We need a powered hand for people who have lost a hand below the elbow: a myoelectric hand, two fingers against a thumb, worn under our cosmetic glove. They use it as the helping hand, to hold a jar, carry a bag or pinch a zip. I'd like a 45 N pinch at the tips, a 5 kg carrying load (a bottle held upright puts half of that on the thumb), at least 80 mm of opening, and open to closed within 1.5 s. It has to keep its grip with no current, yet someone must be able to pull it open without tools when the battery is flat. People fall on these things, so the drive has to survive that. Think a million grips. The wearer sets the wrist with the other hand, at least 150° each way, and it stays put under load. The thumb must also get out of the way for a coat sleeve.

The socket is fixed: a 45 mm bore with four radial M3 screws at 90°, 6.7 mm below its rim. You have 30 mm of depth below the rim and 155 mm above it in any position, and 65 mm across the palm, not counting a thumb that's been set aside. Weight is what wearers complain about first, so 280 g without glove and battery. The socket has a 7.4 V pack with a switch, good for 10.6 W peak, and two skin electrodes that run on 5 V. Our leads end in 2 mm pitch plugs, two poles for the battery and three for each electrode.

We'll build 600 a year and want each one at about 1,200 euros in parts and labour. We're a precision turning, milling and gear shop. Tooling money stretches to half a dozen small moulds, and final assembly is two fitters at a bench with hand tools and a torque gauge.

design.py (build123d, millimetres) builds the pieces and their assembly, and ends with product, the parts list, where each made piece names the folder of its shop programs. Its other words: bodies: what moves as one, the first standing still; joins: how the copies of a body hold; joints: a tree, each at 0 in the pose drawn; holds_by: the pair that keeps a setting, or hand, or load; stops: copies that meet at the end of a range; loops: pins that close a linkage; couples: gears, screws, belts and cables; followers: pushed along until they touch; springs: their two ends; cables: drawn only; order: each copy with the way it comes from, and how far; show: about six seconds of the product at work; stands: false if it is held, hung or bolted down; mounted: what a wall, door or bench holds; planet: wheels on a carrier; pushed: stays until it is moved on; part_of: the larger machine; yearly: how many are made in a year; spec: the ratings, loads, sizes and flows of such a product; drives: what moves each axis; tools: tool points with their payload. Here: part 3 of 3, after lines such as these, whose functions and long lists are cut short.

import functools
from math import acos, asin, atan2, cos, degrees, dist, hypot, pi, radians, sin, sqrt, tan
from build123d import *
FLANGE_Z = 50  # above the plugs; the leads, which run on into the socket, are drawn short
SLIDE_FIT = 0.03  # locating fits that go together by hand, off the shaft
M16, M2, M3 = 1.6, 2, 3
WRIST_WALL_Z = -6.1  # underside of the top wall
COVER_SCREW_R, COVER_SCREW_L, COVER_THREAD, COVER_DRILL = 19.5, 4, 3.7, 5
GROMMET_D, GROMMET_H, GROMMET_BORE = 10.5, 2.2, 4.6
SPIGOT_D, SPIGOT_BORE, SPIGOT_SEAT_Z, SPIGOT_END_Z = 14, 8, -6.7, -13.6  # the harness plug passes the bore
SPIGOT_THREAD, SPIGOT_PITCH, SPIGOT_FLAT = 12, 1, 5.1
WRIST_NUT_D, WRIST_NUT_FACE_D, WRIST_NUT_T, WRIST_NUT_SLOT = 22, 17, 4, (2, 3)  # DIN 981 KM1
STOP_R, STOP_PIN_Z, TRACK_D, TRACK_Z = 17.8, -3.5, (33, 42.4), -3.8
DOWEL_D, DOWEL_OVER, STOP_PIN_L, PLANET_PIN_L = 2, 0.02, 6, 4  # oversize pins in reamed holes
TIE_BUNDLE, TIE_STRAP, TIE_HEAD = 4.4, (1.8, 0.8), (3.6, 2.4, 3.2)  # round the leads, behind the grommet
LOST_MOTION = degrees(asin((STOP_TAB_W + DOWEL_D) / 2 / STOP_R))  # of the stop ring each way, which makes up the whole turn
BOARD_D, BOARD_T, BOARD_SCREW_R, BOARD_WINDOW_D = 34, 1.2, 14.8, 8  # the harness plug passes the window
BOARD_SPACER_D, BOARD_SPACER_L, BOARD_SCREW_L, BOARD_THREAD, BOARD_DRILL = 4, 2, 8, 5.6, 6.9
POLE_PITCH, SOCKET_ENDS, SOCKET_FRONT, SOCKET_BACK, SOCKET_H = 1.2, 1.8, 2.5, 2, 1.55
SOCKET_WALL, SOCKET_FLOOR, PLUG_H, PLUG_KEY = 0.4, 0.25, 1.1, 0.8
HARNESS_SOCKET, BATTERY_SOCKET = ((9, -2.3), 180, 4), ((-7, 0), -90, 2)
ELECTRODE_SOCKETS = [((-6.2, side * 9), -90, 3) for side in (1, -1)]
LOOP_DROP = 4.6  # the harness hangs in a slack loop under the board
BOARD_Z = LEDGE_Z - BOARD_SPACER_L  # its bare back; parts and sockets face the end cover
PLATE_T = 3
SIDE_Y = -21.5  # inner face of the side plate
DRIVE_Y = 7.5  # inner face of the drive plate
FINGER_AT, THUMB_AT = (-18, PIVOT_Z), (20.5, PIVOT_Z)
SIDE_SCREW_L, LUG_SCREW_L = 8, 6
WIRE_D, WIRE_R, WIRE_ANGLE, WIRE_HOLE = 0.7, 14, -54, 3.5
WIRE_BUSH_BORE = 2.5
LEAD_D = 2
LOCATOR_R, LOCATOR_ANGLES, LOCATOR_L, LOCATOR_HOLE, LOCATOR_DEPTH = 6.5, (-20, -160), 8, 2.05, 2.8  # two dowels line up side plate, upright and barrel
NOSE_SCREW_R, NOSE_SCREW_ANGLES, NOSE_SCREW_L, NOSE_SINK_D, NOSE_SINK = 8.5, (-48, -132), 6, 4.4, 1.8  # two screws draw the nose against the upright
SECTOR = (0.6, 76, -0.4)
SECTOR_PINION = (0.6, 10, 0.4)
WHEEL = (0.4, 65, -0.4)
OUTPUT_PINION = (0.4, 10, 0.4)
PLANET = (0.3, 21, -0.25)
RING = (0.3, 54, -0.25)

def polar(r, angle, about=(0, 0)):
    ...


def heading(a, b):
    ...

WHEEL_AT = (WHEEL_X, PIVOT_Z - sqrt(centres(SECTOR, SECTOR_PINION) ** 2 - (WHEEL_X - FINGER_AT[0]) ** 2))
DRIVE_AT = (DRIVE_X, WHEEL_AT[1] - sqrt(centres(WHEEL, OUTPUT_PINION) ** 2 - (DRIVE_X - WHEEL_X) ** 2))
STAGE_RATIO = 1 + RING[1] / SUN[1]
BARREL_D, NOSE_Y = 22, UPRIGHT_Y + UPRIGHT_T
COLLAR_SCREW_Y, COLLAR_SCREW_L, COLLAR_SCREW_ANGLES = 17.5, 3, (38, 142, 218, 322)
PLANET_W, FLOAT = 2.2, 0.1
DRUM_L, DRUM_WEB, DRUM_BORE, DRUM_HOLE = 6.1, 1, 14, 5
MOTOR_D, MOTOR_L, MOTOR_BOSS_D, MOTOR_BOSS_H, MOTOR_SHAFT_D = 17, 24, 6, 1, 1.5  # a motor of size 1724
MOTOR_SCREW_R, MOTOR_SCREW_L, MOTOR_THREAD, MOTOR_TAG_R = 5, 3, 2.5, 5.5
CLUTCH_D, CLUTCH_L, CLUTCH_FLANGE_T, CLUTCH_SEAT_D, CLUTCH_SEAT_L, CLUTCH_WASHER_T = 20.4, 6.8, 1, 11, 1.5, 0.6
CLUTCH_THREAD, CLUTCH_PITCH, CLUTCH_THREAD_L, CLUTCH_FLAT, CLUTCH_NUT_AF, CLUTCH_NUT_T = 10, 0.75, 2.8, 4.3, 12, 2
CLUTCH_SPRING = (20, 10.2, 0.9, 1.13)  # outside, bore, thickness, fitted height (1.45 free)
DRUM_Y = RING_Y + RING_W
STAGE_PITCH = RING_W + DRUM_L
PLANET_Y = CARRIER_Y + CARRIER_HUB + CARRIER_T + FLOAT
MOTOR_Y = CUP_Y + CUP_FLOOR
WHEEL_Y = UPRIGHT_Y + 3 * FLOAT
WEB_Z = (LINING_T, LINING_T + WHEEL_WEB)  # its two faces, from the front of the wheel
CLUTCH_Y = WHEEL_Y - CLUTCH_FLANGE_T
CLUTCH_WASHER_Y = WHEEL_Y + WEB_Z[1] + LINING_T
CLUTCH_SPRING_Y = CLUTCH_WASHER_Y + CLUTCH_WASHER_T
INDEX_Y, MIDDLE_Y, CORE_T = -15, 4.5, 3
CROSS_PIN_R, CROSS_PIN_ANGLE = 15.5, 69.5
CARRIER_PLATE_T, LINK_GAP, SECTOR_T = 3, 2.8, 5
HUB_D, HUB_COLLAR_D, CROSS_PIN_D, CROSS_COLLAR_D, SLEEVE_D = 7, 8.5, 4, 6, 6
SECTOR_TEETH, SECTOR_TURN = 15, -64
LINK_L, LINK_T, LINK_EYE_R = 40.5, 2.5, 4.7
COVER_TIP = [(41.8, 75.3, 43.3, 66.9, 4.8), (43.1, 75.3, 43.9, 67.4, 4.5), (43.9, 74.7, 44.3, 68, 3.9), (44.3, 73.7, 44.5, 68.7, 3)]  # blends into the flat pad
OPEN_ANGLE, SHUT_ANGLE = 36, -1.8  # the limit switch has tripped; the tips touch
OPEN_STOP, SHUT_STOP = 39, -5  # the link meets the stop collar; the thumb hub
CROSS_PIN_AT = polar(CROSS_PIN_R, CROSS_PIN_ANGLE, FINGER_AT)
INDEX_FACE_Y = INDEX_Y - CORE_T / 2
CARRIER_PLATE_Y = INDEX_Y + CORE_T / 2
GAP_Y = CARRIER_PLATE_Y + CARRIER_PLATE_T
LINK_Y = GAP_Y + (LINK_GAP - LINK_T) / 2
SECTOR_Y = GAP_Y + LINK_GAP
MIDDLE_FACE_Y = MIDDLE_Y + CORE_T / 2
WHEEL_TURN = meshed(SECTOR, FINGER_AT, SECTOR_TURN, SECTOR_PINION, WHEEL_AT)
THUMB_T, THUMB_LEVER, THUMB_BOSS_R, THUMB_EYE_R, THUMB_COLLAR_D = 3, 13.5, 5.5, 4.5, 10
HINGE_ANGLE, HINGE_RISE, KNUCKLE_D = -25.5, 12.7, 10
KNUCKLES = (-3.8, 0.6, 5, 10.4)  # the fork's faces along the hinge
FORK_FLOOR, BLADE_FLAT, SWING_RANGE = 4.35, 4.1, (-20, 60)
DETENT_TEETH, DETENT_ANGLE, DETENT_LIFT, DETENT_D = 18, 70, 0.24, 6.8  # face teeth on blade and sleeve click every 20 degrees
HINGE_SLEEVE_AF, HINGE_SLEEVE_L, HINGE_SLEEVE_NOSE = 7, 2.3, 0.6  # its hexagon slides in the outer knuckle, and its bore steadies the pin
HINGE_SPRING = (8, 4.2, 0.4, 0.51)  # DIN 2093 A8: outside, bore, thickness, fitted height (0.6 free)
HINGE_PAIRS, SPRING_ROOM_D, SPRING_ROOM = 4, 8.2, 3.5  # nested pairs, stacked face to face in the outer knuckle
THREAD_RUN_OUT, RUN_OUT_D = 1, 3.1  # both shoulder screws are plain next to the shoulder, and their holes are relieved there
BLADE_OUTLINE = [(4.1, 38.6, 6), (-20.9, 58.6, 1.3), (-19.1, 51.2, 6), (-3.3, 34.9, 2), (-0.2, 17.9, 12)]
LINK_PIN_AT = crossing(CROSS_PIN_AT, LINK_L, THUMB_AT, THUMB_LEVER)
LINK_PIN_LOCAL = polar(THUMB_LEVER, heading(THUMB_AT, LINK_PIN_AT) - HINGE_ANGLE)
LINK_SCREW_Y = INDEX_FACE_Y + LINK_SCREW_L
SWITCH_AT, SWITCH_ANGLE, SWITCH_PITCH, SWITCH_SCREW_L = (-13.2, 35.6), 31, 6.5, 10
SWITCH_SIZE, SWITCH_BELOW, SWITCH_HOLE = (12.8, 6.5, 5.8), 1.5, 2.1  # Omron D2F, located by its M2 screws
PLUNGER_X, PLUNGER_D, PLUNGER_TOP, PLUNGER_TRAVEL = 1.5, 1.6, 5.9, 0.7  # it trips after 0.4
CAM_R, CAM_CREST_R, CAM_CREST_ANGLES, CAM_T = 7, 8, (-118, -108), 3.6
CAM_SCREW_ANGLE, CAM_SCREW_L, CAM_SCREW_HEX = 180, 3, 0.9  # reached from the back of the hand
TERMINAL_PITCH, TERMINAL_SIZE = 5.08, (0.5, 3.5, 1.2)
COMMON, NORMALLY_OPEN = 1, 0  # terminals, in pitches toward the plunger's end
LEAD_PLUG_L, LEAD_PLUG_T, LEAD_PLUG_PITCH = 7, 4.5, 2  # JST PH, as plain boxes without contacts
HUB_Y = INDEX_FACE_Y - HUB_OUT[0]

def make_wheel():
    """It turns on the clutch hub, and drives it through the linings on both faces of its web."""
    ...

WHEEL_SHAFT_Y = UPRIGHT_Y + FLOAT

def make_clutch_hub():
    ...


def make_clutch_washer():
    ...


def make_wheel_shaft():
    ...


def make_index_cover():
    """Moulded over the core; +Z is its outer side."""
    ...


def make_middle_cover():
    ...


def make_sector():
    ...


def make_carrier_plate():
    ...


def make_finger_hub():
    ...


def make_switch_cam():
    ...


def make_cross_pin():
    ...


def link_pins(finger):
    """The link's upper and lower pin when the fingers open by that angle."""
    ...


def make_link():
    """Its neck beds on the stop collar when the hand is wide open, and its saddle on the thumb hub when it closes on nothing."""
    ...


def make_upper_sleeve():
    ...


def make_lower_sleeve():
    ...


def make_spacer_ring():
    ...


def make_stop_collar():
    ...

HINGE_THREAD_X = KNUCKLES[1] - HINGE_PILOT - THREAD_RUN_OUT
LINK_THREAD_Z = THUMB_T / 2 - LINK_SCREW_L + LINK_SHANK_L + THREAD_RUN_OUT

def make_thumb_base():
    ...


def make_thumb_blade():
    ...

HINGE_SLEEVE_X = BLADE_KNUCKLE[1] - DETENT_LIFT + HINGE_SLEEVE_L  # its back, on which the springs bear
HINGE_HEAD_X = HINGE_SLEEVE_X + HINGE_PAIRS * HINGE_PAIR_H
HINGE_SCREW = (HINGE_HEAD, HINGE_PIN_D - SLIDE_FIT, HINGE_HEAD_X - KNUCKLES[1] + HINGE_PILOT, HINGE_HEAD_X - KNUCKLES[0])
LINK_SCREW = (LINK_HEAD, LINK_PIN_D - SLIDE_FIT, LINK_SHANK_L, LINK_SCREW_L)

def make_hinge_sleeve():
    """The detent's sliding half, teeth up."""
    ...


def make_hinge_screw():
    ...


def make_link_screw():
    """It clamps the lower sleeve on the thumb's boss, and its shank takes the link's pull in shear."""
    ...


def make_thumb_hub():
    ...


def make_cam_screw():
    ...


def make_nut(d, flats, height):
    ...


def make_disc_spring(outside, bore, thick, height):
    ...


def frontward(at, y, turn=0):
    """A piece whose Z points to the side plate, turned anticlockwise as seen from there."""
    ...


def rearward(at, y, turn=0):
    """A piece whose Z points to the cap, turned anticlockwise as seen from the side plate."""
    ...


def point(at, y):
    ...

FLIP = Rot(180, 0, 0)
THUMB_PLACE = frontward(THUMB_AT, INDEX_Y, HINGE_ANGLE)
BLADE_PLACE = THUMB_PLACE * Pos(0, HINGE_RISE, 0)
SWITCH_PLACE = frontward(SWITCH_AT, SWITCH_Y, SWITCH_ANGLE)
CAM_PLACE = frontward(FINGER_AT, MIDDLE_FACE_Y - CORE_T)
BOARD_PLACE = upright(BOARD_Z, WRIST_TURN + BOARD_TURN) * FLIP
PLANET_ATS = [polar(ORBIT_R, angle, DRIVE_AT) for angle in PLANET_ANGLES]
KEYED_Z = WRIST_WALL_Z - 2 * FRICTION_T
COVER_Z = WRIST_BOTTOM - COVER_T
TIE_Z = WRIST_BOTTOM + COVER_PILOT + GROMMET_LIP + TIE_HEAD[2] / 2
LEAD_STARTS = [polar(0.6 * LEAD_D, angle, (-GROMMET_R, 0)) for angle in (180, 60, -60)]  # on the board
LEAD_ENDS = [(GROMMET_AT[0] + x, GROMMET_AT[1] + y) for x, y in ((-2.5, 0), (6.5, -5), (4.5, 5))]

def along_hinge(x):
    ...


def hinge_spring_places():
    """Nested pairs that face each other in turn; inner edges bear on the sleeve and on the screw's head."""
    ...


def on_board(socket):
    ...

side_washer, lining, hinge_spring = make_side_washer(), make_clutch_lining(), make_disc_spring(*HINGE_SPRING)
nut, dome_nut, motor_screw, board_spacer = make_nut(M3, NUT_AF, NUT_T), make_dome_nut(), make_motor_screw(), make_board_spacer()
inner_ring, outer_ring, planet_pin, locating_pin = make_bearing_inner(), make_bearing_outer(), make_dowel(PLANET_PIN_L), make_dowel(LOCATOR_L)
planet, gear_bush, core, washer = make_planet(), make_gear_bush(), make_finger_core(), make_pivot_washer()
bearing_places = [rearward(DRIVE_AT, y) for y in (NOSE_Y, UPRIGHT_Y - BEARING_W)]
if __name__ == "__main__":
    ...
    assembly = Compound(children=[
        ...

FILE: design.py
        *[place * outer_ring for place in bearing_places],  # Bearing outer ring
        rearward(WHEEL_AT, WHEEL_Y, WHEEL_TURN) * make_wheel(),  # Wheel-1
        rearward(WHEEL_AT, CLUTCH_Y, WHEEL_TURN) * make_clutch_hub(),  # Clutch hub-1
        *[rearward(WHEEL_AT, WHEEL_Y + z) * lining for z in (0, WEB_Z[1])],  # Clutch lining
        rearward(WHEEL_AT, CLUTCH_WASHER_Y, WHEEL_TURN) * make_clutch_washer(),  # Clutch washer-1
        rearward(WHEEL_AT, CLUTCH_SPRING_Y) * make_disc_spring(*CLUTCH_SPRING),  # Clutch spring-1
        rearward(WHEEL_AT, CLUTCH_SPRING_Y + CLUTCH_SPRING[3]) * make_nut(CLUTCH_THREAD, CLUTCH_NUT_AF, CLUTCH_NUT_T),  # Clutch nut-1
        rearward(WHEEL_AT, WHEEL_SHAFT_Y, WHEEL_TURN) * make_wheel_shaft(),  # Wheel shaft-1
        rearward(WHEEL_AT, DRIVE_Y) * gear_bush,  # Gear bush-1
        frontward(WHEEL_AT, SIDE_Y) * gear_bush,  # Gear bush-2
        *[frontward(FINGER_AT, y) * core for y in (INDEX_Y, MIDDLE_Y)],  # Finger core
        frontward(FINGER_AT, INDEX_Y) * make_index_cover(),  # Index cover-1
        frontward(FINGER_AT, MIDDLE_Y) * make_middle_cover(),  # Middle cover-1
        frontward(FINGER_AT, SECTOR_Y + SECTOR_T, SECTOR_TURN) * make_sector(),  # Sector-1
        frontward(FINGER_AT, GAP_Y, CROSS_PIN_ANGLE) * make_carrier_plate(),  # Carrier plate-1
        rearward(FINGER_AT, HUB_Y) * make_finger_hub(),  # Finger hub-1
        CAM_PLACE * make_switch_cam(),  # Switch cam-1
        CAM_PLACE * Rot(0, 0, CAM_SCREW_ANGLE) * Pos((HUB_COLLAR_D - SLIDE_FIT) / 2 + CAM_SCREW_L, 0, CAM_T / 2) * Rot(0, 90, 0) * make_cam_screw(),  # Cam screw-1
        rearward(CROSS_PIN_AT, INDEX_FACE_Y) * make_cross_pin(),  # Cross pin-1
        frontward(CROSS_PIN_AT, INDEX_FACE_Y) * dome_nut,  # Dome nut-1
        rearward(CROSS_PIN_AT, MIDDLE_FACE_Y) * dome_nut,  # Dome nut-2

        rearward(CROSS_PIN_AT, GAP_Y) * make_upper_sleeve(),  # Upper sleeve-1
        rearward(FINGER_AT, GAP_Y) * make_stop_collar(),  # Stop collar-1
        frontward(CROSS_PIN_AT, LINK_Y + LINK_T, heading(CROSS_PIN_AT, LINK_PIN_AT)) * make_link(),  # Link-1
        THUMB_PLACE * make_thumb_base(),  # Thumb base-1
        rearward(THUMB_AT, HUB_Y) * make_thumb_hub(),  # Thumb hub-1
        rearward(LINK_PIN_AT, GAP_Y) * make_lower_sleeve(),  # Lower sleeve-1
        rearward(LINK_PIN_AT, CARRIER_PLATE_Y) * make_spacer_ring(),  # Spacer ring-1
        rearward(LINK_PIN_AT, LINK_SCREW_Y) * make_link_screw(),  # Link screw-1
        BLADE_PLACE * make_thumb_blade(),  # Thumb blade-1
        along_hinge(HINGE_SLEEVE_X) * Rot(0, 0, 90) * FLIP * make_hinge_sleeve(),  # Hinge sleeve-1
        *[place * hinge_spring for place in hinge_spring_places()],  # Hinge spring
        along_hinge(HINGE_HEAD_X) * make_hinge_screw(),  # Hinge screw-1
    ])

GOLD, PINK = "#e3bb8e anodised aluminium", "#e0a08c plastic"
ALU, BRONZE, ACETAL = "aluminium 6061-T6", "phosphor bronze", "acetal (POM)"
ALLOY_STEEL, PINION_STEEL, BEARING_STEEL = "alloy steel 42CrMo4", "case-hardening steel 16MnCr5", "bearing steel 100Cr6"
STRONG_ALU, HARD_STAINLESS, HARD_STRIP = "aluminium 7075-T6", "stainless steel 420", "stainless spring steel 301"


def made(name, material, finish, **more):
    return {name: {"folder": name.lower().replace(" ", "_"), "material": material, "finish": finish, **more}}


def thread(male, d, pitch, start, end):
    return {"male": male, "d": d, "pitch": pitch, "from": list(start), "to": list(end)}


def tip_thread(shank_l, length):
    return thread(True, M3, 0.5, (0, 0, -shank_l - THREAD_RUN_OUT), (0, 0, -length))


MOTOR = "coreless DC motor 17 x 24 with 12-tooth pinion, 6 V, 8600 rpm, 3.4 ohm, 6.6 mN m/A"
SWITCH = "D2F-type microswitch with pin plunger, 30 V 1 A"
DOWEL = {"material": "hardened steel, 60 HRC", "finish": "ground steel"}
DISC_SPRING = {"material": "spring steel 51CrV4", "finish": "phosphated, dark grey"}
CONNECTOR = {"material": "PA6", "finish": "white plastic"}
pieces = {
    **made("Wrist housing", ALU, GOLD),
    **made("End cover", ALU, GOLD),
    **made("Wrist bush", ACETAL, "white plastic"),
    **made("Friction washer", BRONZE, "bronze"),
    **made("Keyed washer", HARD_STRIP, "stainless steel"),
    **made("Stop ring", HARD_STRIP, "stainless steel"),
    **made("Control board", "FR4", "green"),
    **made("Base", STRONG_ALU, GOLD, threads=[thread(True, SPIGOT_THREAD, SPIGOT_PITCH, (0, 0, SPIGOT_END_Z), (0, 0, KEYED_Z))]),
    **made("Side plate", ALU, GOLD),
    **made("Drive plate", ALU, GOLD),
    **made("Finger shaft", ALLOY_STEEL, "nickel"),
    **made("Thumb shaft", ALLOY_STEEL, "nickel"),
    **made("Finger spacer", "brass C360", "brass"),
    **made("Thumb spacer", ACETAL, "black plastic"),
    **made("Pivot washer", ACETAL, "white plastic"),
    **made("Barrel", ALU, GOLD),
    **made("Motor cup", ALU, "aluminium"),
    **made("Motor cap", "ABS", "black plastic"),
    **made("Ring gear", ALLOY_STEEL, "steel"),
    **made("First planet", ACETAL, "white plastic"),
    **made("Second planet", BRONZE, "bronze"),
    **made("First carrier", ALLOY_STEEL, "steel"),
    **made("Lock spring", "spring steel", "steel", flexible=True),
    **made("Lock hub", BRONZE, "bronze"),
    **made("Lock drum", BEARING_STEEL, "steel"),
    **made("Sun gear", PINION_STEEL, "steel"),
    **made("Output carrier", ALLOY_STEEL, "steel"),
    **made("Output pinion", PINION_STEEL, "steel"),
    **made("Wheel", PINION_STEEL, "blackened steel"),
    **made("Wheel shaft", PINION_STEEL, "blackened steel"),
    **made("Gear bush", BRONZE, "bronze"),
    **made("Finger core", STRONG_ALU, GOLD),
    **made("Index cover", "TPU", PINK),
    **made("Middle cover", "TPU", PINK),
    **made("Sector", PINION_STEEL, "blackened steel"),
    **made("Carrier plate", "steel C45", "blackened steel"),
    **made("Finger hub", BRONZE, "bronze"),
    **made("Cross pin", ALLOY_STEEL, "nickel"),
    **made("Upper sleeve", BRONZE, "bronze"),
    **made("Lower sleeve", BRONZE, "bronze"),
    **made("Spacer ring", ACETAL, "white plastic"),
    **made("Link", HARD_STRIP, "stainless steel"),
    **made("Thumb base", HARD_STAINLESS, "polished stainless steel", threads=[
        thread(False, M3, 0.5, *[(x, HINGE_RISE, 0) for x in (KNUCKLES[0], HINGE_THREAD_X)]),
        thread(False, M3, 0.5, *[(*LINK_PIN_LOCAL, z) for z in (LINK_THREAD_Z, THUMB_T / 2)]),
    ]),
    **made("Thumb blade", HARD_STAINLESS, "polished stainless steel"),
    **made("Thumb hub", BRONZE, "#c9a565 bronze"),
    **made("Hinge sleeve", BEARING_STEEL, "steel"),
    **made("Hinge screw", ALLOY_STEEL, "nickel", threads=[tip_thread(*HINGE_SCREW[2:])]),
    **made("Output ring gear", ALLOY_STEEL, "steel"),
    **made("Thrust washer", HARD_STRIP, "stainless steel"),
    **made("Clutch hub", ALLOY_STEEL, "blackened steel", threads=[thread(True, CLUTCH_THREAD, CLUTCH_PITCH, (0, 0, CLUTCH_L - CLUTCH_THREAD_L), (0, 0, CLUTCH_L))]),
    **made("Clutch washer", HARD_STRIP, "stainless steel"),
    **made("Stop collar", "steel C45", "blackened steel"),
    **made("Clutch lining", "phenolic laminate", "brown plastic"),
    **made("Link screw", ALLOY_STEEL, "blackened steel", threads=[tip_thread(*LINK_SCREW[2:])]),
    **made("Switch cam", ALU, GOLD),
    "Cover screw": {"bought": f"ISO7045 M1.6x{COVER_SCREW_L}", "finish": "stainless steel"},
    "Collar screw": {"bought": f"ISO7045 M1.6x{COLLAR_SCREW_L}", "finish": "stainless steel"},
    "Board screw": {"bought": f"ISO7045 M2x{BOARD_SCREW_L}"},
    "Switch screw": {"bought": f"ISO7045 M2x{SWITCH_SCREW_L}"},
    "Side screw": {"bought": f"ISO7045 M3x{SIDE_SCREW_L}", "finish": "stainless steel"},
    "Lug screw": {"bought": f"ISO7045 M3x{LUG_SCREW_L}", "finish": "stainless steel"},
    "Nose screw": {"bought": f"ISO7045 M2x{NOSE_SCREW_L}", "finish": "stainless steel"},
    "Cam screw": {"bought": f"ISO4026 M2x{CAM_SCREW_L}", "finish": "stainless steel"},
    "Side washer": {"bought": "small plain washer 3.2 x 6 x 0.5, stainless", "material": "stainless steel", "finish": "stainless steel", "grams": 0.08},
    "Motor screw": {"bought": f"countersunk screw M1.6x{MOTOR_SCREW_L}, cross recess, ISO 7046", "material": "stainless steel", "finish": "stainless steel", "grams": 0.06, "threads": [thread(True, M16, 0.35, (0, 0, -1), (0, 0, -MOTOR_SCREW_L))]},
    "Pivot nut": {"bought": "ISO4032 M3", "finish": "stainless steel"},
    "Dome nut": {"bought": "DIN1587 M3", "finish": "stainless steel"},
    "Wrist nut": {"bought": "slotted round nut KM1, M12x1, 22 x 4, DIN 981", "material": "steel", "finish": "zinc steel", "grams": 6.6, "threads": [thread(False, SPIGOT_THREAD, SPIGOT_PITCH, (0, 0, 0), (0, 0, WRIST_NUT_T))]},
    "Clutch nut": {"bought": "thin hexagon nut M10x0.75, 12 across flats, 2 thick", "material": "steel", "finish": "blackened steel", "grams": 0.8, "threads": [thread(False, CLUTCH_THREAD, CLUTCH_PITCH, (0, 0, 0), (0, 0, CLUTCH_NUT_T))]},
    "Wrist spring": {"bought": "Belleville spring 25 x 12.2 x 0.9, 1.6 free, 770 N as fitted", **DISC_SPRING, "grams": 2.64},
    "Clutch spring": {"bought": "Belleville spring 20 x 10.2 x 0.9, 1.45 free, 850 N as fitted", **DISC_SPRING, "grams": 1.64},
    "Hinge spring": {"bought": "disc spring DIN 2093 A, 8 x 4.2 x 0.4, 210 N", **DISC_SPRING, "grams": 0.11, "flexible": True},
    "Stop pin": {"bought": f"oversize dowel pin {DOWEL_D + DOWEL_OVER} x {STOP_PIN_L}, hardened and ground", **DOWEL, "grams": 0.15},
    "Planet pin": {"bought": f"oversize dowel pin {DOWEL_D + DOWEL_OVER} x {PLANET_PIN_L}, hardened and ground", **DOWEL, "grams": 0.1},
    "Locating pin": {"bought": f"oversize dowel pin {DOWEL_D + DOWEL_OVER} x {LOCATOR_L}, hardened and ground", **DOWEL, "grams": 0.2},
    "Bearing inner ring": {"bought": "BEARING 683"},
    "Bearing outer ring": {"bought": "BEARING 683"},
    "Board spacer": {"bought": "round spacer M2 x 2, bore 2.2, outside 4, nylon", "material": "PA6", "finish": "white plastic", "grams": 0.02},
    "Grommet": {"bought": "domed silicone grommet for a 6.5 mm hole, 1.6 mm panel", "material": "silicone", "finish": "white plastic", "grams": 0.2, "flexible": True},
    "Cable tie": {"bought": "cable tie 1.8 x 71, nylon, 36 N", "material": "pa66", "finish": "white plastic", "grams": 0.05, "flexible": True},
    "Wire bush": {"bought": f"silicone sleeving, bore {WIRE_BUSH_BORE}, wall 0.6, {PLATE_T} long", "material": "silicone", "finish": "black rubber", "grams": 0.02},
    "Motor": {"bought": MOTOR, "material": "steel", "finish": "nickel", "grams": 26.5, "threads": [thread(False, M16, 0.35, (*polar(MOTOR_SCREW_R, a), 0), (*polar(MOTOR_SCREW_R, a), MOTOR_THREAD)) for a in (0, 180)]},
    "Motor rotor": {"bought": MOTOR, "material": "steel", "finish": "steel", "grams": 0.5},
    "Limit switch": {"bought": SWITCH, "material": "pbt", "finish": "black plastic", "grams": 0.5},
    "Switch plunger": {"bought": SWITCH, "material": "pbt", "finish": "white plastic", "grams": 0.01},
    "Board socket": {"bought": "Molex Pico-EZmate 78171-0004 header, 4 poles, 2 A", **CONNECTOR, "grams": 0.05},
    "Battery socket": {"bought": "Molex Pico-EZmate 78171-0002 header, 2 poles, 2.5 A", **CONNECTOR, "grams": 0.03},
    "Electrode socket": {"bought": "Molex Pico-EZmate 78171-0003 header, 3 poles, 2 A", **CONNECTOR, "grams": 0.04},
    "Board plug": {"bought": "Molex Pico-EZmate 78172-0004 keyed plug, 4 poles, 2 A", **CONNECTOR, "grams": 0.04},
    "Battery board plug": {"bought": "Molex Pico-EZmate 78172-0002 keyed plug, 2 poles, 2.5 A", **CONNECTOR, "grams": 0.02},
    "Electrode board plug": {"bought": "Molex Pico-EZmate 78172-0003 keyed plug, 3 poles, 2 A", **CONNECTOR, "grams": 0.03},
    "Battery plug": {"bought": "JST PHR-2 keyed plug, 2 poles, 2 A", **CONNECTOR, "grams": 0.1},
    "Electrode plug": {"bought": "JST PHR-3 keyed plug, 3 poles, 2 A", **CONNECTOR, "grams": 0.15},
}


def copies(name, *numbers):
    return [f"{name}-{n}" for n in numbers]


def put(names, way=None, travel=0, **more):
    return {"put": [names] if isinstance(names, str) else names, **({"from": way, "travel": travel} if way else {}), **more}


def across(name, on, moves, at, y, **more):
    """A hinge across the palm; positive is anticlockwise as seen from the side plate."""
    return {"name": name, "type": "hinge", "on": on, "moves": moves, "at": point(at, y), "axis": FRONT, **more}


def sideways(angle):
    x, z = polar(1, angle)
    return [x, 0, z]


def linkage(finger):
    """How far the link turns on the fingers, and the thumb on the frame, when the fingers open by that angle."""
    upper, lower = link_pins(finger)
    return heading(upper, lower) - heading(CROSS_PIN_AT, LINK_PIN_AT) - finger, heading(THUMB_AT, lower) - heading(THUMB_AT, LINK_PIN_AT)


UP, DOWN, FRONT, REAR = [0, 0, 1], [0, 0, -1], [0, -1, 0], [0, 1, 0]
HINGE_WAY = sideways(HINGE_ANGLE)
LINK_RANGE, THUMB_RANGE = zip(linkage(OPEN_STOP), linkage(SHUT_STOP))
FINGERTIP = point((FINGER_AT[0] + COVER_TIP[-1][2], FINGER_AT[1] + COVER_TIP[-1][3]), INDEX_Y)
THUMB_PAD = list((BLADE_PLACE * Pos(*BLADE_OUTLINE[2][:2])).position)
PINCH, PAYLOAD = 45, 5  # newtons between the tips; kilograms, of which the thumb carries half when a bottle is held upright
LOCKED = [
    ("Wrist nut-1", "Base-1"), ("Clutch nut-1", "Clutch hub-1"), ("Hinge screw-1", "Thumb base-1"), ("Link screw-1", "Thumb base-1"),
    *zip(copies("Pivot nut", 1, 2, 3, 4), ["Finger shaft-1", "Thumb shaft-1"] * 2),
    *[(nut, "Cross pin-1") for nut in copies("Dome nut", 1, 2)],
    *[(screw, "Base-1") for screw in copies("Side screw", 1, 2, 3)],
    *[(screw, "Drive plate-1") for screw in copies("Lug screw", 1, 2) + copies("Switch screw", 1, 2)],
    *[(screw, "Motor-1") for screw in copies("Motor screw", 1, 2)],
    *[(screw, "Barrel-1") for screw in copies("Nose screw", 1, 2)],
    ("Cam screw-1", "Switch cam-1"),
]
HINGE_SPRINGS = copies("Hinge spring", *range(1, 2 * HINGE_PAIRS + 1))
STAGES = (("first", "lock", "Ring gear-1", PLANET_Y + STAGE_PITCH), ("second", "output", "Output ring gear-1", PLANET_Y))
PLUGGED = [("Board plug-1", "Board socket-1"), ("Battery board plug-1", "Battery socket-1"), *zip(copies("Electrode board plug", 1, 2), copies("Electrode socket", 1, 2))]
PLANET_LIST = [(f"{stage} planet {k}", f"{stage.title()} planet-{k}", carrier, ring, at, y) for stage, carrier, ring, y in STAGES for k, at in enumerate(PLANET_ATS, 1)]


WIRE_H = SOCKET_FLOOR + PLUG_H / 2  # of a wire in its plug, off the board
JACKET_END = BOARD_Z - TIE_Z - TIE_STRAP[0] / 2  # where the cores leave a lead, from the board's back


def waypoint(place, at, way):
    """A wire's point in the wrist, from a place and a direction in the board's or a socket's frame."""
    start = (place * Pos(*at)).position
    return ["wrist", list(start), list((place * Pos(*at) * Pos(*way)).position - start)]


def into_plug(socket, pole):
    return waypoint(on_board(socket), ((pole - (socket[2] + 1) / 2) * POLE_PITCH, SOCKET_WALL - SOCKET_FRONT, WIRE_H), REAR)


def down_the_spigot(corner, pole):
    """A wire's way from over the base, down the spigot, through the board and round the slack loop to its pole of the plug."""
    lane, loop_r, bend_r = (pole - 2.5) * POLE_PITCH, HARNESS_SOCKET[0][0] / 2, 5 * WIRE_D
    return [
        ["frame", [*polar(SPIGOT_BORE / 2 + 1, corner), FLANGE_Z + 2.2], [*polar(1, 180 + corner), 0]],
        ["frame", [*polar(2 * WIRE_D, corner), FLANGE_Z - 1.4], DOWN],
        waypoint(BOARD_PLACE, (lane * 2 / 3, 0, LOOP_DROP - bend_r), UP),
        waypoint(BOARD_PLACE, (lane * 2 / 3, bend_r, LOOP_DROP), REAR),
        waypoint(BOARD_PLACE, (loop_r, bend_r + loop_r - lane * 2 / 3, LOOP_DROP), (1, 0, 0)),
        waypoint(BOARD_PLACE, (2 * loop_r - lane * 2 / 3, bend_r, (LOOP_DROP + BOARD_T + WIRE_H) / 2), (0, -1, -0.5)),
        into_plug(HARNESS_SOCKET, pole),
    ]


def motor_wire(side, corner, pole):
    angle, rear = WIRE_ANGLE - side * 1.6, MOTOR_Y + MOTOR_L + 0.6
    x, z = polar(WIRE_R - 2 * FLOAT, angle, DRIVE_AT)
    return [
        ["frame", point(polar(MOTOR_TAG_R + 0.2, WIRE_ANGLE - side * 20, DRIVE_AT), rear), sideways(angle)],
        ["frame", point(polar(WIRE_R - 4.5, angle, DRIVE_AT), rear), sideways(angle)],
        ["frame", point((x, z), rear - 4.5), FRONT],
        ["frame", point((x, z), DRIVE_Y), FRONT],
        *down_the_spigot(corner, pole),
    ]


def switch_wire(terminal, y, corner, pole):
    start = SWITCH_PLACE * Pos(terminal * TERMINAL_PITCH, -SWITCH_BELOW - TERMINAL_SIZE[1], SWITCH_SIZE[2] / 2)
    clear = BARREL_D / 2 + 1.5 * WIRE_D
    return [
        ["frame", list(start.position), sideways(SWITCH_ANGLE - 90)],
        ["frame", point(polar(clear, 170, DRIVE_AT), y), sideways(260)],
        ["frame", point(polar(clear, 220, DRIVE_AT), y), sideways(310)],
        *down_the_spigot(corner, pole),
    ]


def lead(start, end):
    return [waypoint(BOARD_PLACE, (*start, JACKET_END), UP), waypoint(BOARD_PLACE, (*start, BOARD_Z - COVER_Z + GROMMET_H), UP), ["wrist", [*end, LEAD_PLUG_L], DOWN]]


def cores(start, way, socket):
    """A lead's cores rise side by side from the tie, turn flat that way, and run in a bow to their plug."""
    poles, level = socket[2], BOARD_T + WIRE_H
    for pole in range(1, poles + 1):
        at = polar((pole - (poles + 1) / 2) * WIRE_D, way - 90, start)
        yield [waypoint(BOARD_PLACE, (*at, JACKET_END), DOWN), waypoint(BOARD_PLACE, (*polar(JACKET_END - level, way, at), level), (*polar(1, way), 0)), into_plug(socket, pole)]


product = {
    "name": "Myoelectric prosthetic hand",
    "yearly": 600,
    "pieces": pieces,
    "bodies": {
        "wrist": ["Wrist housing-1"],
        "ring": ["Stop ring-1"],
        "frame": [
            "Base-1", "Stop pin-1", *copies("Locating pin", 1, 2), "Keyed washer-1", "Wrist spring-1", "Wrist nut-1", "Side plate-1", *copies("Side washer", 1, 2, 3), *copies("Side screw", 1, 2, 3), "Drive plate-1", "Wire bush-1", *copies("Lug screw", 1, 2),
            "Finger shaft-1", "Thumb shaft-1", *copies("Pivot nut", 1, 2, 3, 4), "Finger spacer-1", "Thumb spacer-1", *copies("Pivot washer", 1, 2), "Limit switch-1", *copies("Switch screw", 1, 2),
            "Barrel-1", "Motor cup-1", *copies("Collar screw", 1, 2, 3, 4), "Motor cap-1", "Motor-1", *copies("Motor screw", 1, 2), "Thrust washer-1", "Ring gear-1", "Output ring gear-1", "Lock drum-1",
            *copies("Bearing outer ring", 1, 2), *copies("Gear bush", 1, 2), *copies("Nose screw", 1, 2),
        ],
        "fingers": [*copies("Finger core", 1, 2), "Index cover-1", "Middle cover-1", "Sector-1", "Carrier plate-1", "Finger hub-1", "Cross pin-1", *copies("Dome nut", 1, 2), "Upper sleeve-1", "Stop collar-1", "Switch cam-1", "Cam screw-1"],
        "link": ["Link-1"],
        "thumb": ["Thumb base-1", "Thumb hub-1", "Lower sleeve-1", "Spacer ring-1", "Link screw-1", *HINGE_SPRINGS, "Hinge screw-1"],
        "detent": ["Hinge sleeve-1"],
        "blade": ["Thumb blade-1"],
        # The wheel turns with its shaft here; past 1.5 N m, which is 11.4 N m at the fingers, it slips in the clutch
        "wheel": ["Wheel-1", "Wheel shaft-1", "Clutch hub-1", *copies("Clutch lining", 1, 2), "Clutch washer-1", "Clutch spring-1", "Clutch nut-1"],
        "output": ["Output pinion-1", "Output carrier-1", *copies("Planet pin", 4, 5, 6), *copies("Bearing inner ring", 1, 2)],
        # Carrier, spring and hub turn as one body here; they have 15 degrees of play, in which the spring grips or lets go
        "lock": ["Sun gear-1", "Lock hub-1", "Lock spring-1", "First carrier-1", *copies("Planet pin", 1, 2, 3)],
        "rotor": ["Motor rotor-1"],
        **{body: [copy] for body, copy, *rest in PLANET_LIST},
        "plunger": ["Switch plunger-1"],
    },
    "joins": [
        *[[pin, "Base-1", "press"] for pin in ("Stop pin-1", *copies("Locating pin", 1, 2))],
        ["Grommet-1", "End cover-1", "snap"],
        *[[socket, "Control board-1", "solder"] for plug, socket in PLUGGED],
        *[[plug, socket, "press"] for plug, socket in PLUGGED],
        ["Wire bush-1", "Drive plate-1", "press"],
        ["Motor cap-1", "Barrel-1", "press"],
        *[[copy, "Barrel-1", "press"] for copy in ("Ring gear-1", "Output ring gear-1", "Lock drum-1", "Bearing outer ring-1")],
        ["Bearing outer ring-2", "Side plate-1", "press"],
        ["Gear bush-1", "Drive plate-1", "press"],
        ["Gear bush-2", "Side plate-1", "press"],
        *[[copy, "Output pinion-1", "press"] for copy in ("Bearing inner ring-1", "Output carrier-1")],
        *[[pin, "First carrier-1", "press"] for pin in copies("Planet pin", 1, 2, 3)],
        *[[pin, "Output carrier-1", "press"] for pin in copies("Planet pin", 4, 5, 6)],
        ["Sun gear-1", "Lock hub-1", "press"],
        ["Clutch hub-1", "Wheel shaft-1", "press"],
        *[[copy, "Finger hub-1", "press"] for copy in ("Sector-1", "Carrier plate-1", "Finger core-1", "Finger core-2")],
        ["Index cover-1", "Finger core-1", "overmould"],
        ["Middle cover-1", "Finger core-2", "overmould"],
        ["Thumb hub-1", "Thumb base-1", "press"],
        *[[screw, thread_in, "glue"] for screw, thread_in in LOCKED],  # medium thread locker, which a hand tool undoes
    ],
    "joints": [
        # The wrist is set with the other hand; its disc spring gives it 2.2 N m of friction, and the payload asks 1.5.
        {"name": "wrist turn", "type": "hinge", "on": "wrist", "moves": "frame", "at": [0, 0, FLANGE_Z + WRIST_WALL_Z], "axis": UP, "range": [-180, 180], "holds_by": ["Friction washer-1", "Keyed washer-1"]},
        {"name": "stop ring", "type": "hinge", "on": "wrist", "moves": "ring", "at": [0, 0, FLANGE_Z + TRACK_Z], "axis": UP, "range": [-LOST_MOTION, LOST_MOTION]},
        # With the thumb opposed the tips meet first; the fingers reach their closing stop once it is swung aside.
        across("fingers", "frame", "fingers", FINGER_AT, SECTOR_Y, range=[SHUT_STOP, OPEN_STOP], after={"thumb swing": SWING_RANGE[1]}),
        across("link", "fingers", "link", CROSS_PIN_AT, LINK_Y + LINK_T / 2, range=list(LINK_RANGE)),
        across("thumb", "frame", "thumb", THUMB_AT, LINK_Y, range=list(THUMB_RANGE)),
        # The thumb is clicked over with the other hand. Its springs give 270 N with the teeth seated and 420 N on their crests:
        # greased, the detent stands still up to 1.78 N m and clicks over at 2.8; the payload asks up to 1.44.
        {"name": "thumb swing", "type": "hinge", "on": "thumb", "moves": "blade", "at": list(along_hinge(KNUCKLES[1]).position), "axis": HINGE_WAY, "range": list(SWING_RANGE), "holds_by": ["Hinge sleeve-1", "Thumb blade-1"]},
        {"name": "thumb detent", "type": "slide", "on": "thumb", "moves": "detent", "at": list(along_hinge(HINGE_SLEEVE_X - HINGE_SLEEVE_L / 2).position), "axis": HINGE_WAY, "range": [0, DETENT_LIFT]},
        across("wheel", "frame", "wheel", WHEEL_AT, SECTOR_Y),
        across("output", "frame", "output", DRIVE_AT, NOSE_Y),
        across("lock", "frame", "lock", DRIVE_AT, DRUM_Y + DRUM_WEB / 2),
        across("rotor", "frame", "rotor", DRIVE_AT, MOTOR_Y),
        *[across(body, carrier, body, at, y + PLANET_W / 2) for body, copy, carrier, ring, at, y in PLANET_LIST],
        {"name": "limit switch", "type": "slide", "on": "frame", "moves": "plunger", "at": list((SWITCH_PLACE * Pos(PLUNGER_X, PLUNGER_TOP, SWITCH_SIZE[2] / 2)).position), "axis": sideways(SWITCH_ANGLE - 90), "range": [0, PLUNGER_TRAVEL]},
    ],
    "stops": [
        {"joint": "fingers", "at": SHUT_STOP, "between": ["Link-1", "Thumb hub-1"]},
        {"joint": "fingers", "at": OPEN_STOP, "between": ["Link-1", "Stop collar-1"]},
        *[{"joint": "wrist turn", "at": end, "between": ["Stop ring-1", "Wrist housing-1"]} for end in (-180, 180)],
        *[{"joint": "stop ring", "at": end, "between": ["Stop ring-1", "Wrist housing-1"]} for end in (-LOST_MOTION, LOST_MOTION)],
        *[{"joint": "thumb swing", "at": end, "between": ["Thumb blade-1", "Thumb base-1"]} for end in SWING_RANGE],
    ],
    "loops": [{"between": ["link", "thumb"], "at": point(LINK_PIN_AT, LINK_Y + LINK_T / 2), "axis": FRONT}],
    "couples": [
        {"follows": "wheel", "drive": "fingers", "ratio": -SECTOR[1] / SECTOR_PINION[1], "between": ["Wheel shaft-1", "Sector-1"]},
        {"follows": "output", "drive": "wheel", "ratio": -WHEEL[1] / OUTPUT_PINION[1], "between": ["Output pinion-1", "Wheel-1"]},
        {"follows": "lock", "drive": "output", "ratio": STAGE_RATIO, "between": ["Sun gear-1", "Second planet-1"], "planet": True},
        {"follows": "rotor", "drive": "lock", "ratio": STAGE_RATIO, "between": ["Motor rotor-1", "First planet-1"], "planet": True},
        *[{"follows": body, "drive": carrier, "ratio": -RING[1] / PLANET[1], "between": [copy, ring], "planet": True} for body, copy, carrier, ring, at, y in PLANET_LIST],
    ],
    "followers": [
        {"joint": "limit switch", "between": ["Switch plunger-1", "Switch cam-1"], "toward": -1},
        {"joint": "thumb detent", "between": ["Hinge sleeve-1", "Thumb blade-1"], "toward": -1},
        {"joint": "stop ring", "between": ["Stop ring-1", "Stop pin-1"], "pushed": True},
    ],
    "springs": [{"copy": HINGE_SPRINGS[0], "from": ["thumb", list(along_hinge(HINGE_SLEEVE_X + HINGE_SPRING[3]).position)], "to": ["detent", list(along_hinge(HINGE_SLEEVE_X).position)]}],
    # 1,494:1 at 66%, less the lock's drag of 1 mN m: the motor's 4.2 mN m give 3.2 N m, and its 9.2 mN m at the 1.40 A limit 8.1; the pinch asks 7.5.
    "drives": [{"joint": "fingers", "by": ["Motor-1", "Motor rotor-1"], "rated": 3.2, "peak": 8, "speed": 32, "brake": True}],
    "tools": [{"on": "Index cover-1", "at": FINGERTIP, "payload_kg": PAYLOAD}],
    # Rails: 7.4 V, 1.43 A peak, from the socket's battery and its switch, by the battery lead and a 2 A fuse to the H-bridge and the regulator;
    # 5 V, 10 mA, from the regulator to the microcontroller, the current sense amplifier and both electrodes.
    # Motor: H-bridge with a current limit, a resettable 0.5 A fuse against a held stall, poles 1 and 2 of the board plug, red and black wires.
    # Limit switch: COM and NO, grey wires, poles 3 and 4, to a microcontroller input.
    # A stall on the object or the closing stop shows on the shunt's amplifier; the controller also ends any run after two closing times.
    # Electrodes: one three-core lead each, to a filtered input that is pulled low. The socket's switch cuts the drive.
    "cables": [
        {"d": WIRE_D, "finish": "red plastic", "through": motor_wire(-1, 0, 1)},
        {"d": WIRE_D, "finish": "black plastic", "through": motor_wire(1, 75, 2)},
        {"d": WIRE_D, "finish": "grey plastic", "through": switch_wire(NORMALLY_OPEN, 3.5, 150, 4)},
        {"d": WIRE_D, "finish": "grey plastic", "through": switch_wire(COMMON, 0, 225, 3)},
        *[{"d": LEAD_D, "finish": "white plastic", "through": lead(start, end)} for start, end in zip(LEAD_STARTS, LEAD_ENDS)],
        *[{"d": WIRE_D, "finish": "white plastic", "through": way} for start, turn, socket in zip(LEAD_STARTS, (0, 90, -90), (BATTERY_SOCKET, *ELECTRODE_SOCKETS)) for way in cores(start, turn, socket)],
    ],
    "order": [
        {"group": "output carrier", "steps": [put("Output carrier-1"), put(copies("Planet pin", 4, 5, 6), REAR, 6)]},
        {"group": "first carrier", "steps": [put("First carrier-1"), put(copies("Planet pin", 1, 2, 3), REAR, 6)]},
        {"group": "lock", "steps": [put("Lock drum-1"), put("Lock hub-1", REAR, 10), put("Sun gear-1", FRONT, 10), put("Lock spring-1", REAR, 10), put("@first carrier", REAR, 10)]},
        {"group": "motor", "steps": [put("Motor cup-1"), put(["Motor-1", "Motor rotor-1"], REAR, 30), put(copies("Motor screw", 1, 2), FRONT, 10)]},
        {"group": "drive", "steps": [
            put("Barrel-1"), put(["Bearing inner ring-1", "Bearing outer ring-1"], FRONT, 6),
            put("@output carrier", REAR, 45), put("Output pinion-1", FRONT, 10), put("Output ring gear-1", REAR, 40), put(copies("Second planet", 1, 2, 3), REAR, 40),
            put("@lock", REAR, 40), put("Ring gear-1", REAR, 30), put(copies("First planet", 1, 2, 3), REAR, 30), put("Thrust washer-1", REAR, 30), put("@motor", REAR, 30),
            *[put(f"Collar screw-{k}", sideways(angle), 6) for k, angle in enumerate(COLLAR_SCREW_ANGLES, 1)],
        ]},

        {"group": "drive plate", "steps": [
            put("Drive plate-1"), put(["Gear bush-1", "Wire bush-1"], FRONT, 15), put(["Limit switch-1", "Switch plunger-1"], FRONT, 25), put(copies("Switch screw", 1, 2), FRONT, 20),
            put(["Finger shaft-1", "Thumb shaft-1"], FRONT, 20), put(copies("Pivot nut", 3, 4), REAR, 15),
        ]},
        {"group": "index finger", "steps": [put("Finger core-1"), put("Index cover-1", in_place="poured")]},
        {"group": "middle finger", "steps": [put("Finger core-2"), put("Middle cover-1", in_place="poured")]},
        {"group": "thumb", "steps": [
            put("Thumb base-1"), put(["Thumb hub-1", "Spacer ring-1"], REAR, 10), put("Thumb blade-1", sideways(HINGE_ANGLE + 90), 12),
            put("Hinge sleeve-1", HINGE_WAY, 8), *[put(disc, HINGE_WAY, 6) for disc in HINGE_SPRINGS], put("Hinge screw-1", HINGE_WAY, 20),
        ]},
        {"group": "digits", "steps": [
            put("Sector-1"), put(["Finger hub-1", "Cross pin-1"], REAR, 20), put("Switch cam-1", REAR, 12), put("@middle finger", REAR, 15), put("Dome nut-2", REAR, 10),
            put(["Upper sleeve-1", "Stop collar-1"], FRONT, 15), put("Link-1", FRONT, 15), put("Carrier plate-1", FRONT, 12), put("@index finger", FRONT, 15), put("Dome nut-1", FRONT, 10),
            put("Lower sleeve-1", REAR, 10), put("@thumb", FRONT, 20), put("Link screw-1", REAR, 15),
        ]},
        # The linings run wet, in the lithium grease of the gears. After twenty turns of running in, the nut is set on a torque gauge to 1.5 +-0.1 N m,
        # which is 850 N at a friction of 0.10, and locked; the spring has the travel for a friction of 0.08 to 0.15.
        {"group": "clutch", "steps": [put("Clutch hub-1"), *[put(copy, REAR, 10) for copy in ("Clutch lining-1", "Wheel-1", "Clutch lining-2", "Clutch washer-1", "Clutch spring-1", "Clutch nut-1")]]},
        {"group": "wheel", "steps": [put("Wheel shaft-1"), put("@clutch", FRONT, 12)]},
        {"group": "side plate", "steps": [put("Side plate-1"), put("Gear bush-2", REAR, 6), put(["Bearing inner ring-2", "Bearing outer ring-2"], REAR, 6)]},
        {"group": "hand", "steps": [
            put("Base-1"), put("Stop pin-1", DOWN, 15), put(copies("Locating pin", 1, 2), FRONT, 10), put("@drive plate", UP, 20), put("@drive", REAR, 45),
            put(copies("Nose screw", 1, 2), FRONT, 12), put(copies("Lug screw", 1, 2), REAR, 25), put("Motor cap-1", REAR, 20), put(copies("Pivot washer", 1, 2), FRONT, 40),
            put("@digits", FRONT, 45), put("@wheel", FRONT, 40), put(["Finger spacer-1", "Thumb spacer-1"], FRONT, 15), put("@side plate", FRONT, 12),
            put(copies("Side washer", 1, 2, 3), FRONT, 6), put(copies("Side screw", 1, 2, 3), FRONT, 12), put(copies("Pivot nut", 1, 2), FRONT, 8), put("Cam screw-1", sideways(CAM_SCREW_ANGLE), 8),
        ]},
        {"group": "board", "steps": [put("Control board-1"), put([socket for plug, socket in PLUGGED], DOWN, 5)]},
        {"group": "cover", "steps": [put("End cover-1"), put("Grommet-1", DOWN, 6)]},
        put("Wrist housing-1"), put(["Wrist bush-1", "Stop ring-1"], UP, 8), put("@hand", UP, 20),
        put("Friction washer-1", DOWN, 20), put("Keyed washer-1", DOWN, 20), put("Wrist spring-1", DOWN, 20), put("Wrist nut-1", DOWN, 20),
        # The harness comes ready made: its plug drops through the spigot and the board's window. The leads' small plugs pass the cover's hole, and the leads slide in the grommet until the tie seats.
        put(copies("Board spacer", 1, 2), DOWN, 15), put("@board", DOWN, 15), put(copies("Board screw", 1, 2), DOWN, 15),
        put([plug for plug, socket in PLUGGED], DOWN, 12),
        put("Cable tie-1", in_place="tied"), put("@cover", DOWN, 6), put(copies("Cover screw", 1, 2), DOWN, 8), put(["Battery plug-1", *copies("Electrode plug", 1, 2)], FRONT, 30),
    ],
    "show": [
        {"move": {"fingers": OPEN_ANGLE}, "seconds": 1.1},
        {"move": {"wrist turn": -90}, "seconds": 1},
        {"move": {"fingers": SHUT_ANGLE}, "seconds": 1.1},
        {"move": {"fingers": OPEN_ANGLE / 2, "wrist turn": 0}, "seconds": 1},
        {"move": {"thumb swing": SWING_RANGE[1]}, "seconds": 0.7},
        {"move": {"fingers": SHUT_STOP}, "seconds": 0.8},
        {"move": {"fingers": 0}, "seconds": 0.3},
        {"move": {"thumb swing": 0}, "seconds": 0.7},
    ],
    "stands": False,
    "mounted": ["Wrist housing-1"],
    "part_of": "forearm prosthesis",
    "spec": {
        "grams": 280, "volts": 7.4, "watts": 10.6,
        "loads": [
            {"on": "Thumb blade-1", "newtons": PINCH, "way": HINGE_WAY, "at": THUMB_PAD},
            {"on": "Index cover-1", "newtons": PINCH, "way": sideways(HINGE_ANGLE + 180), "at": FINGERTIP},
            {"on": "Thumb blade-1", "newtons": PAYLOAD * 9.8 / 2, "way": FRONT, "at": THUMB_PAD},
        ],
    },
}
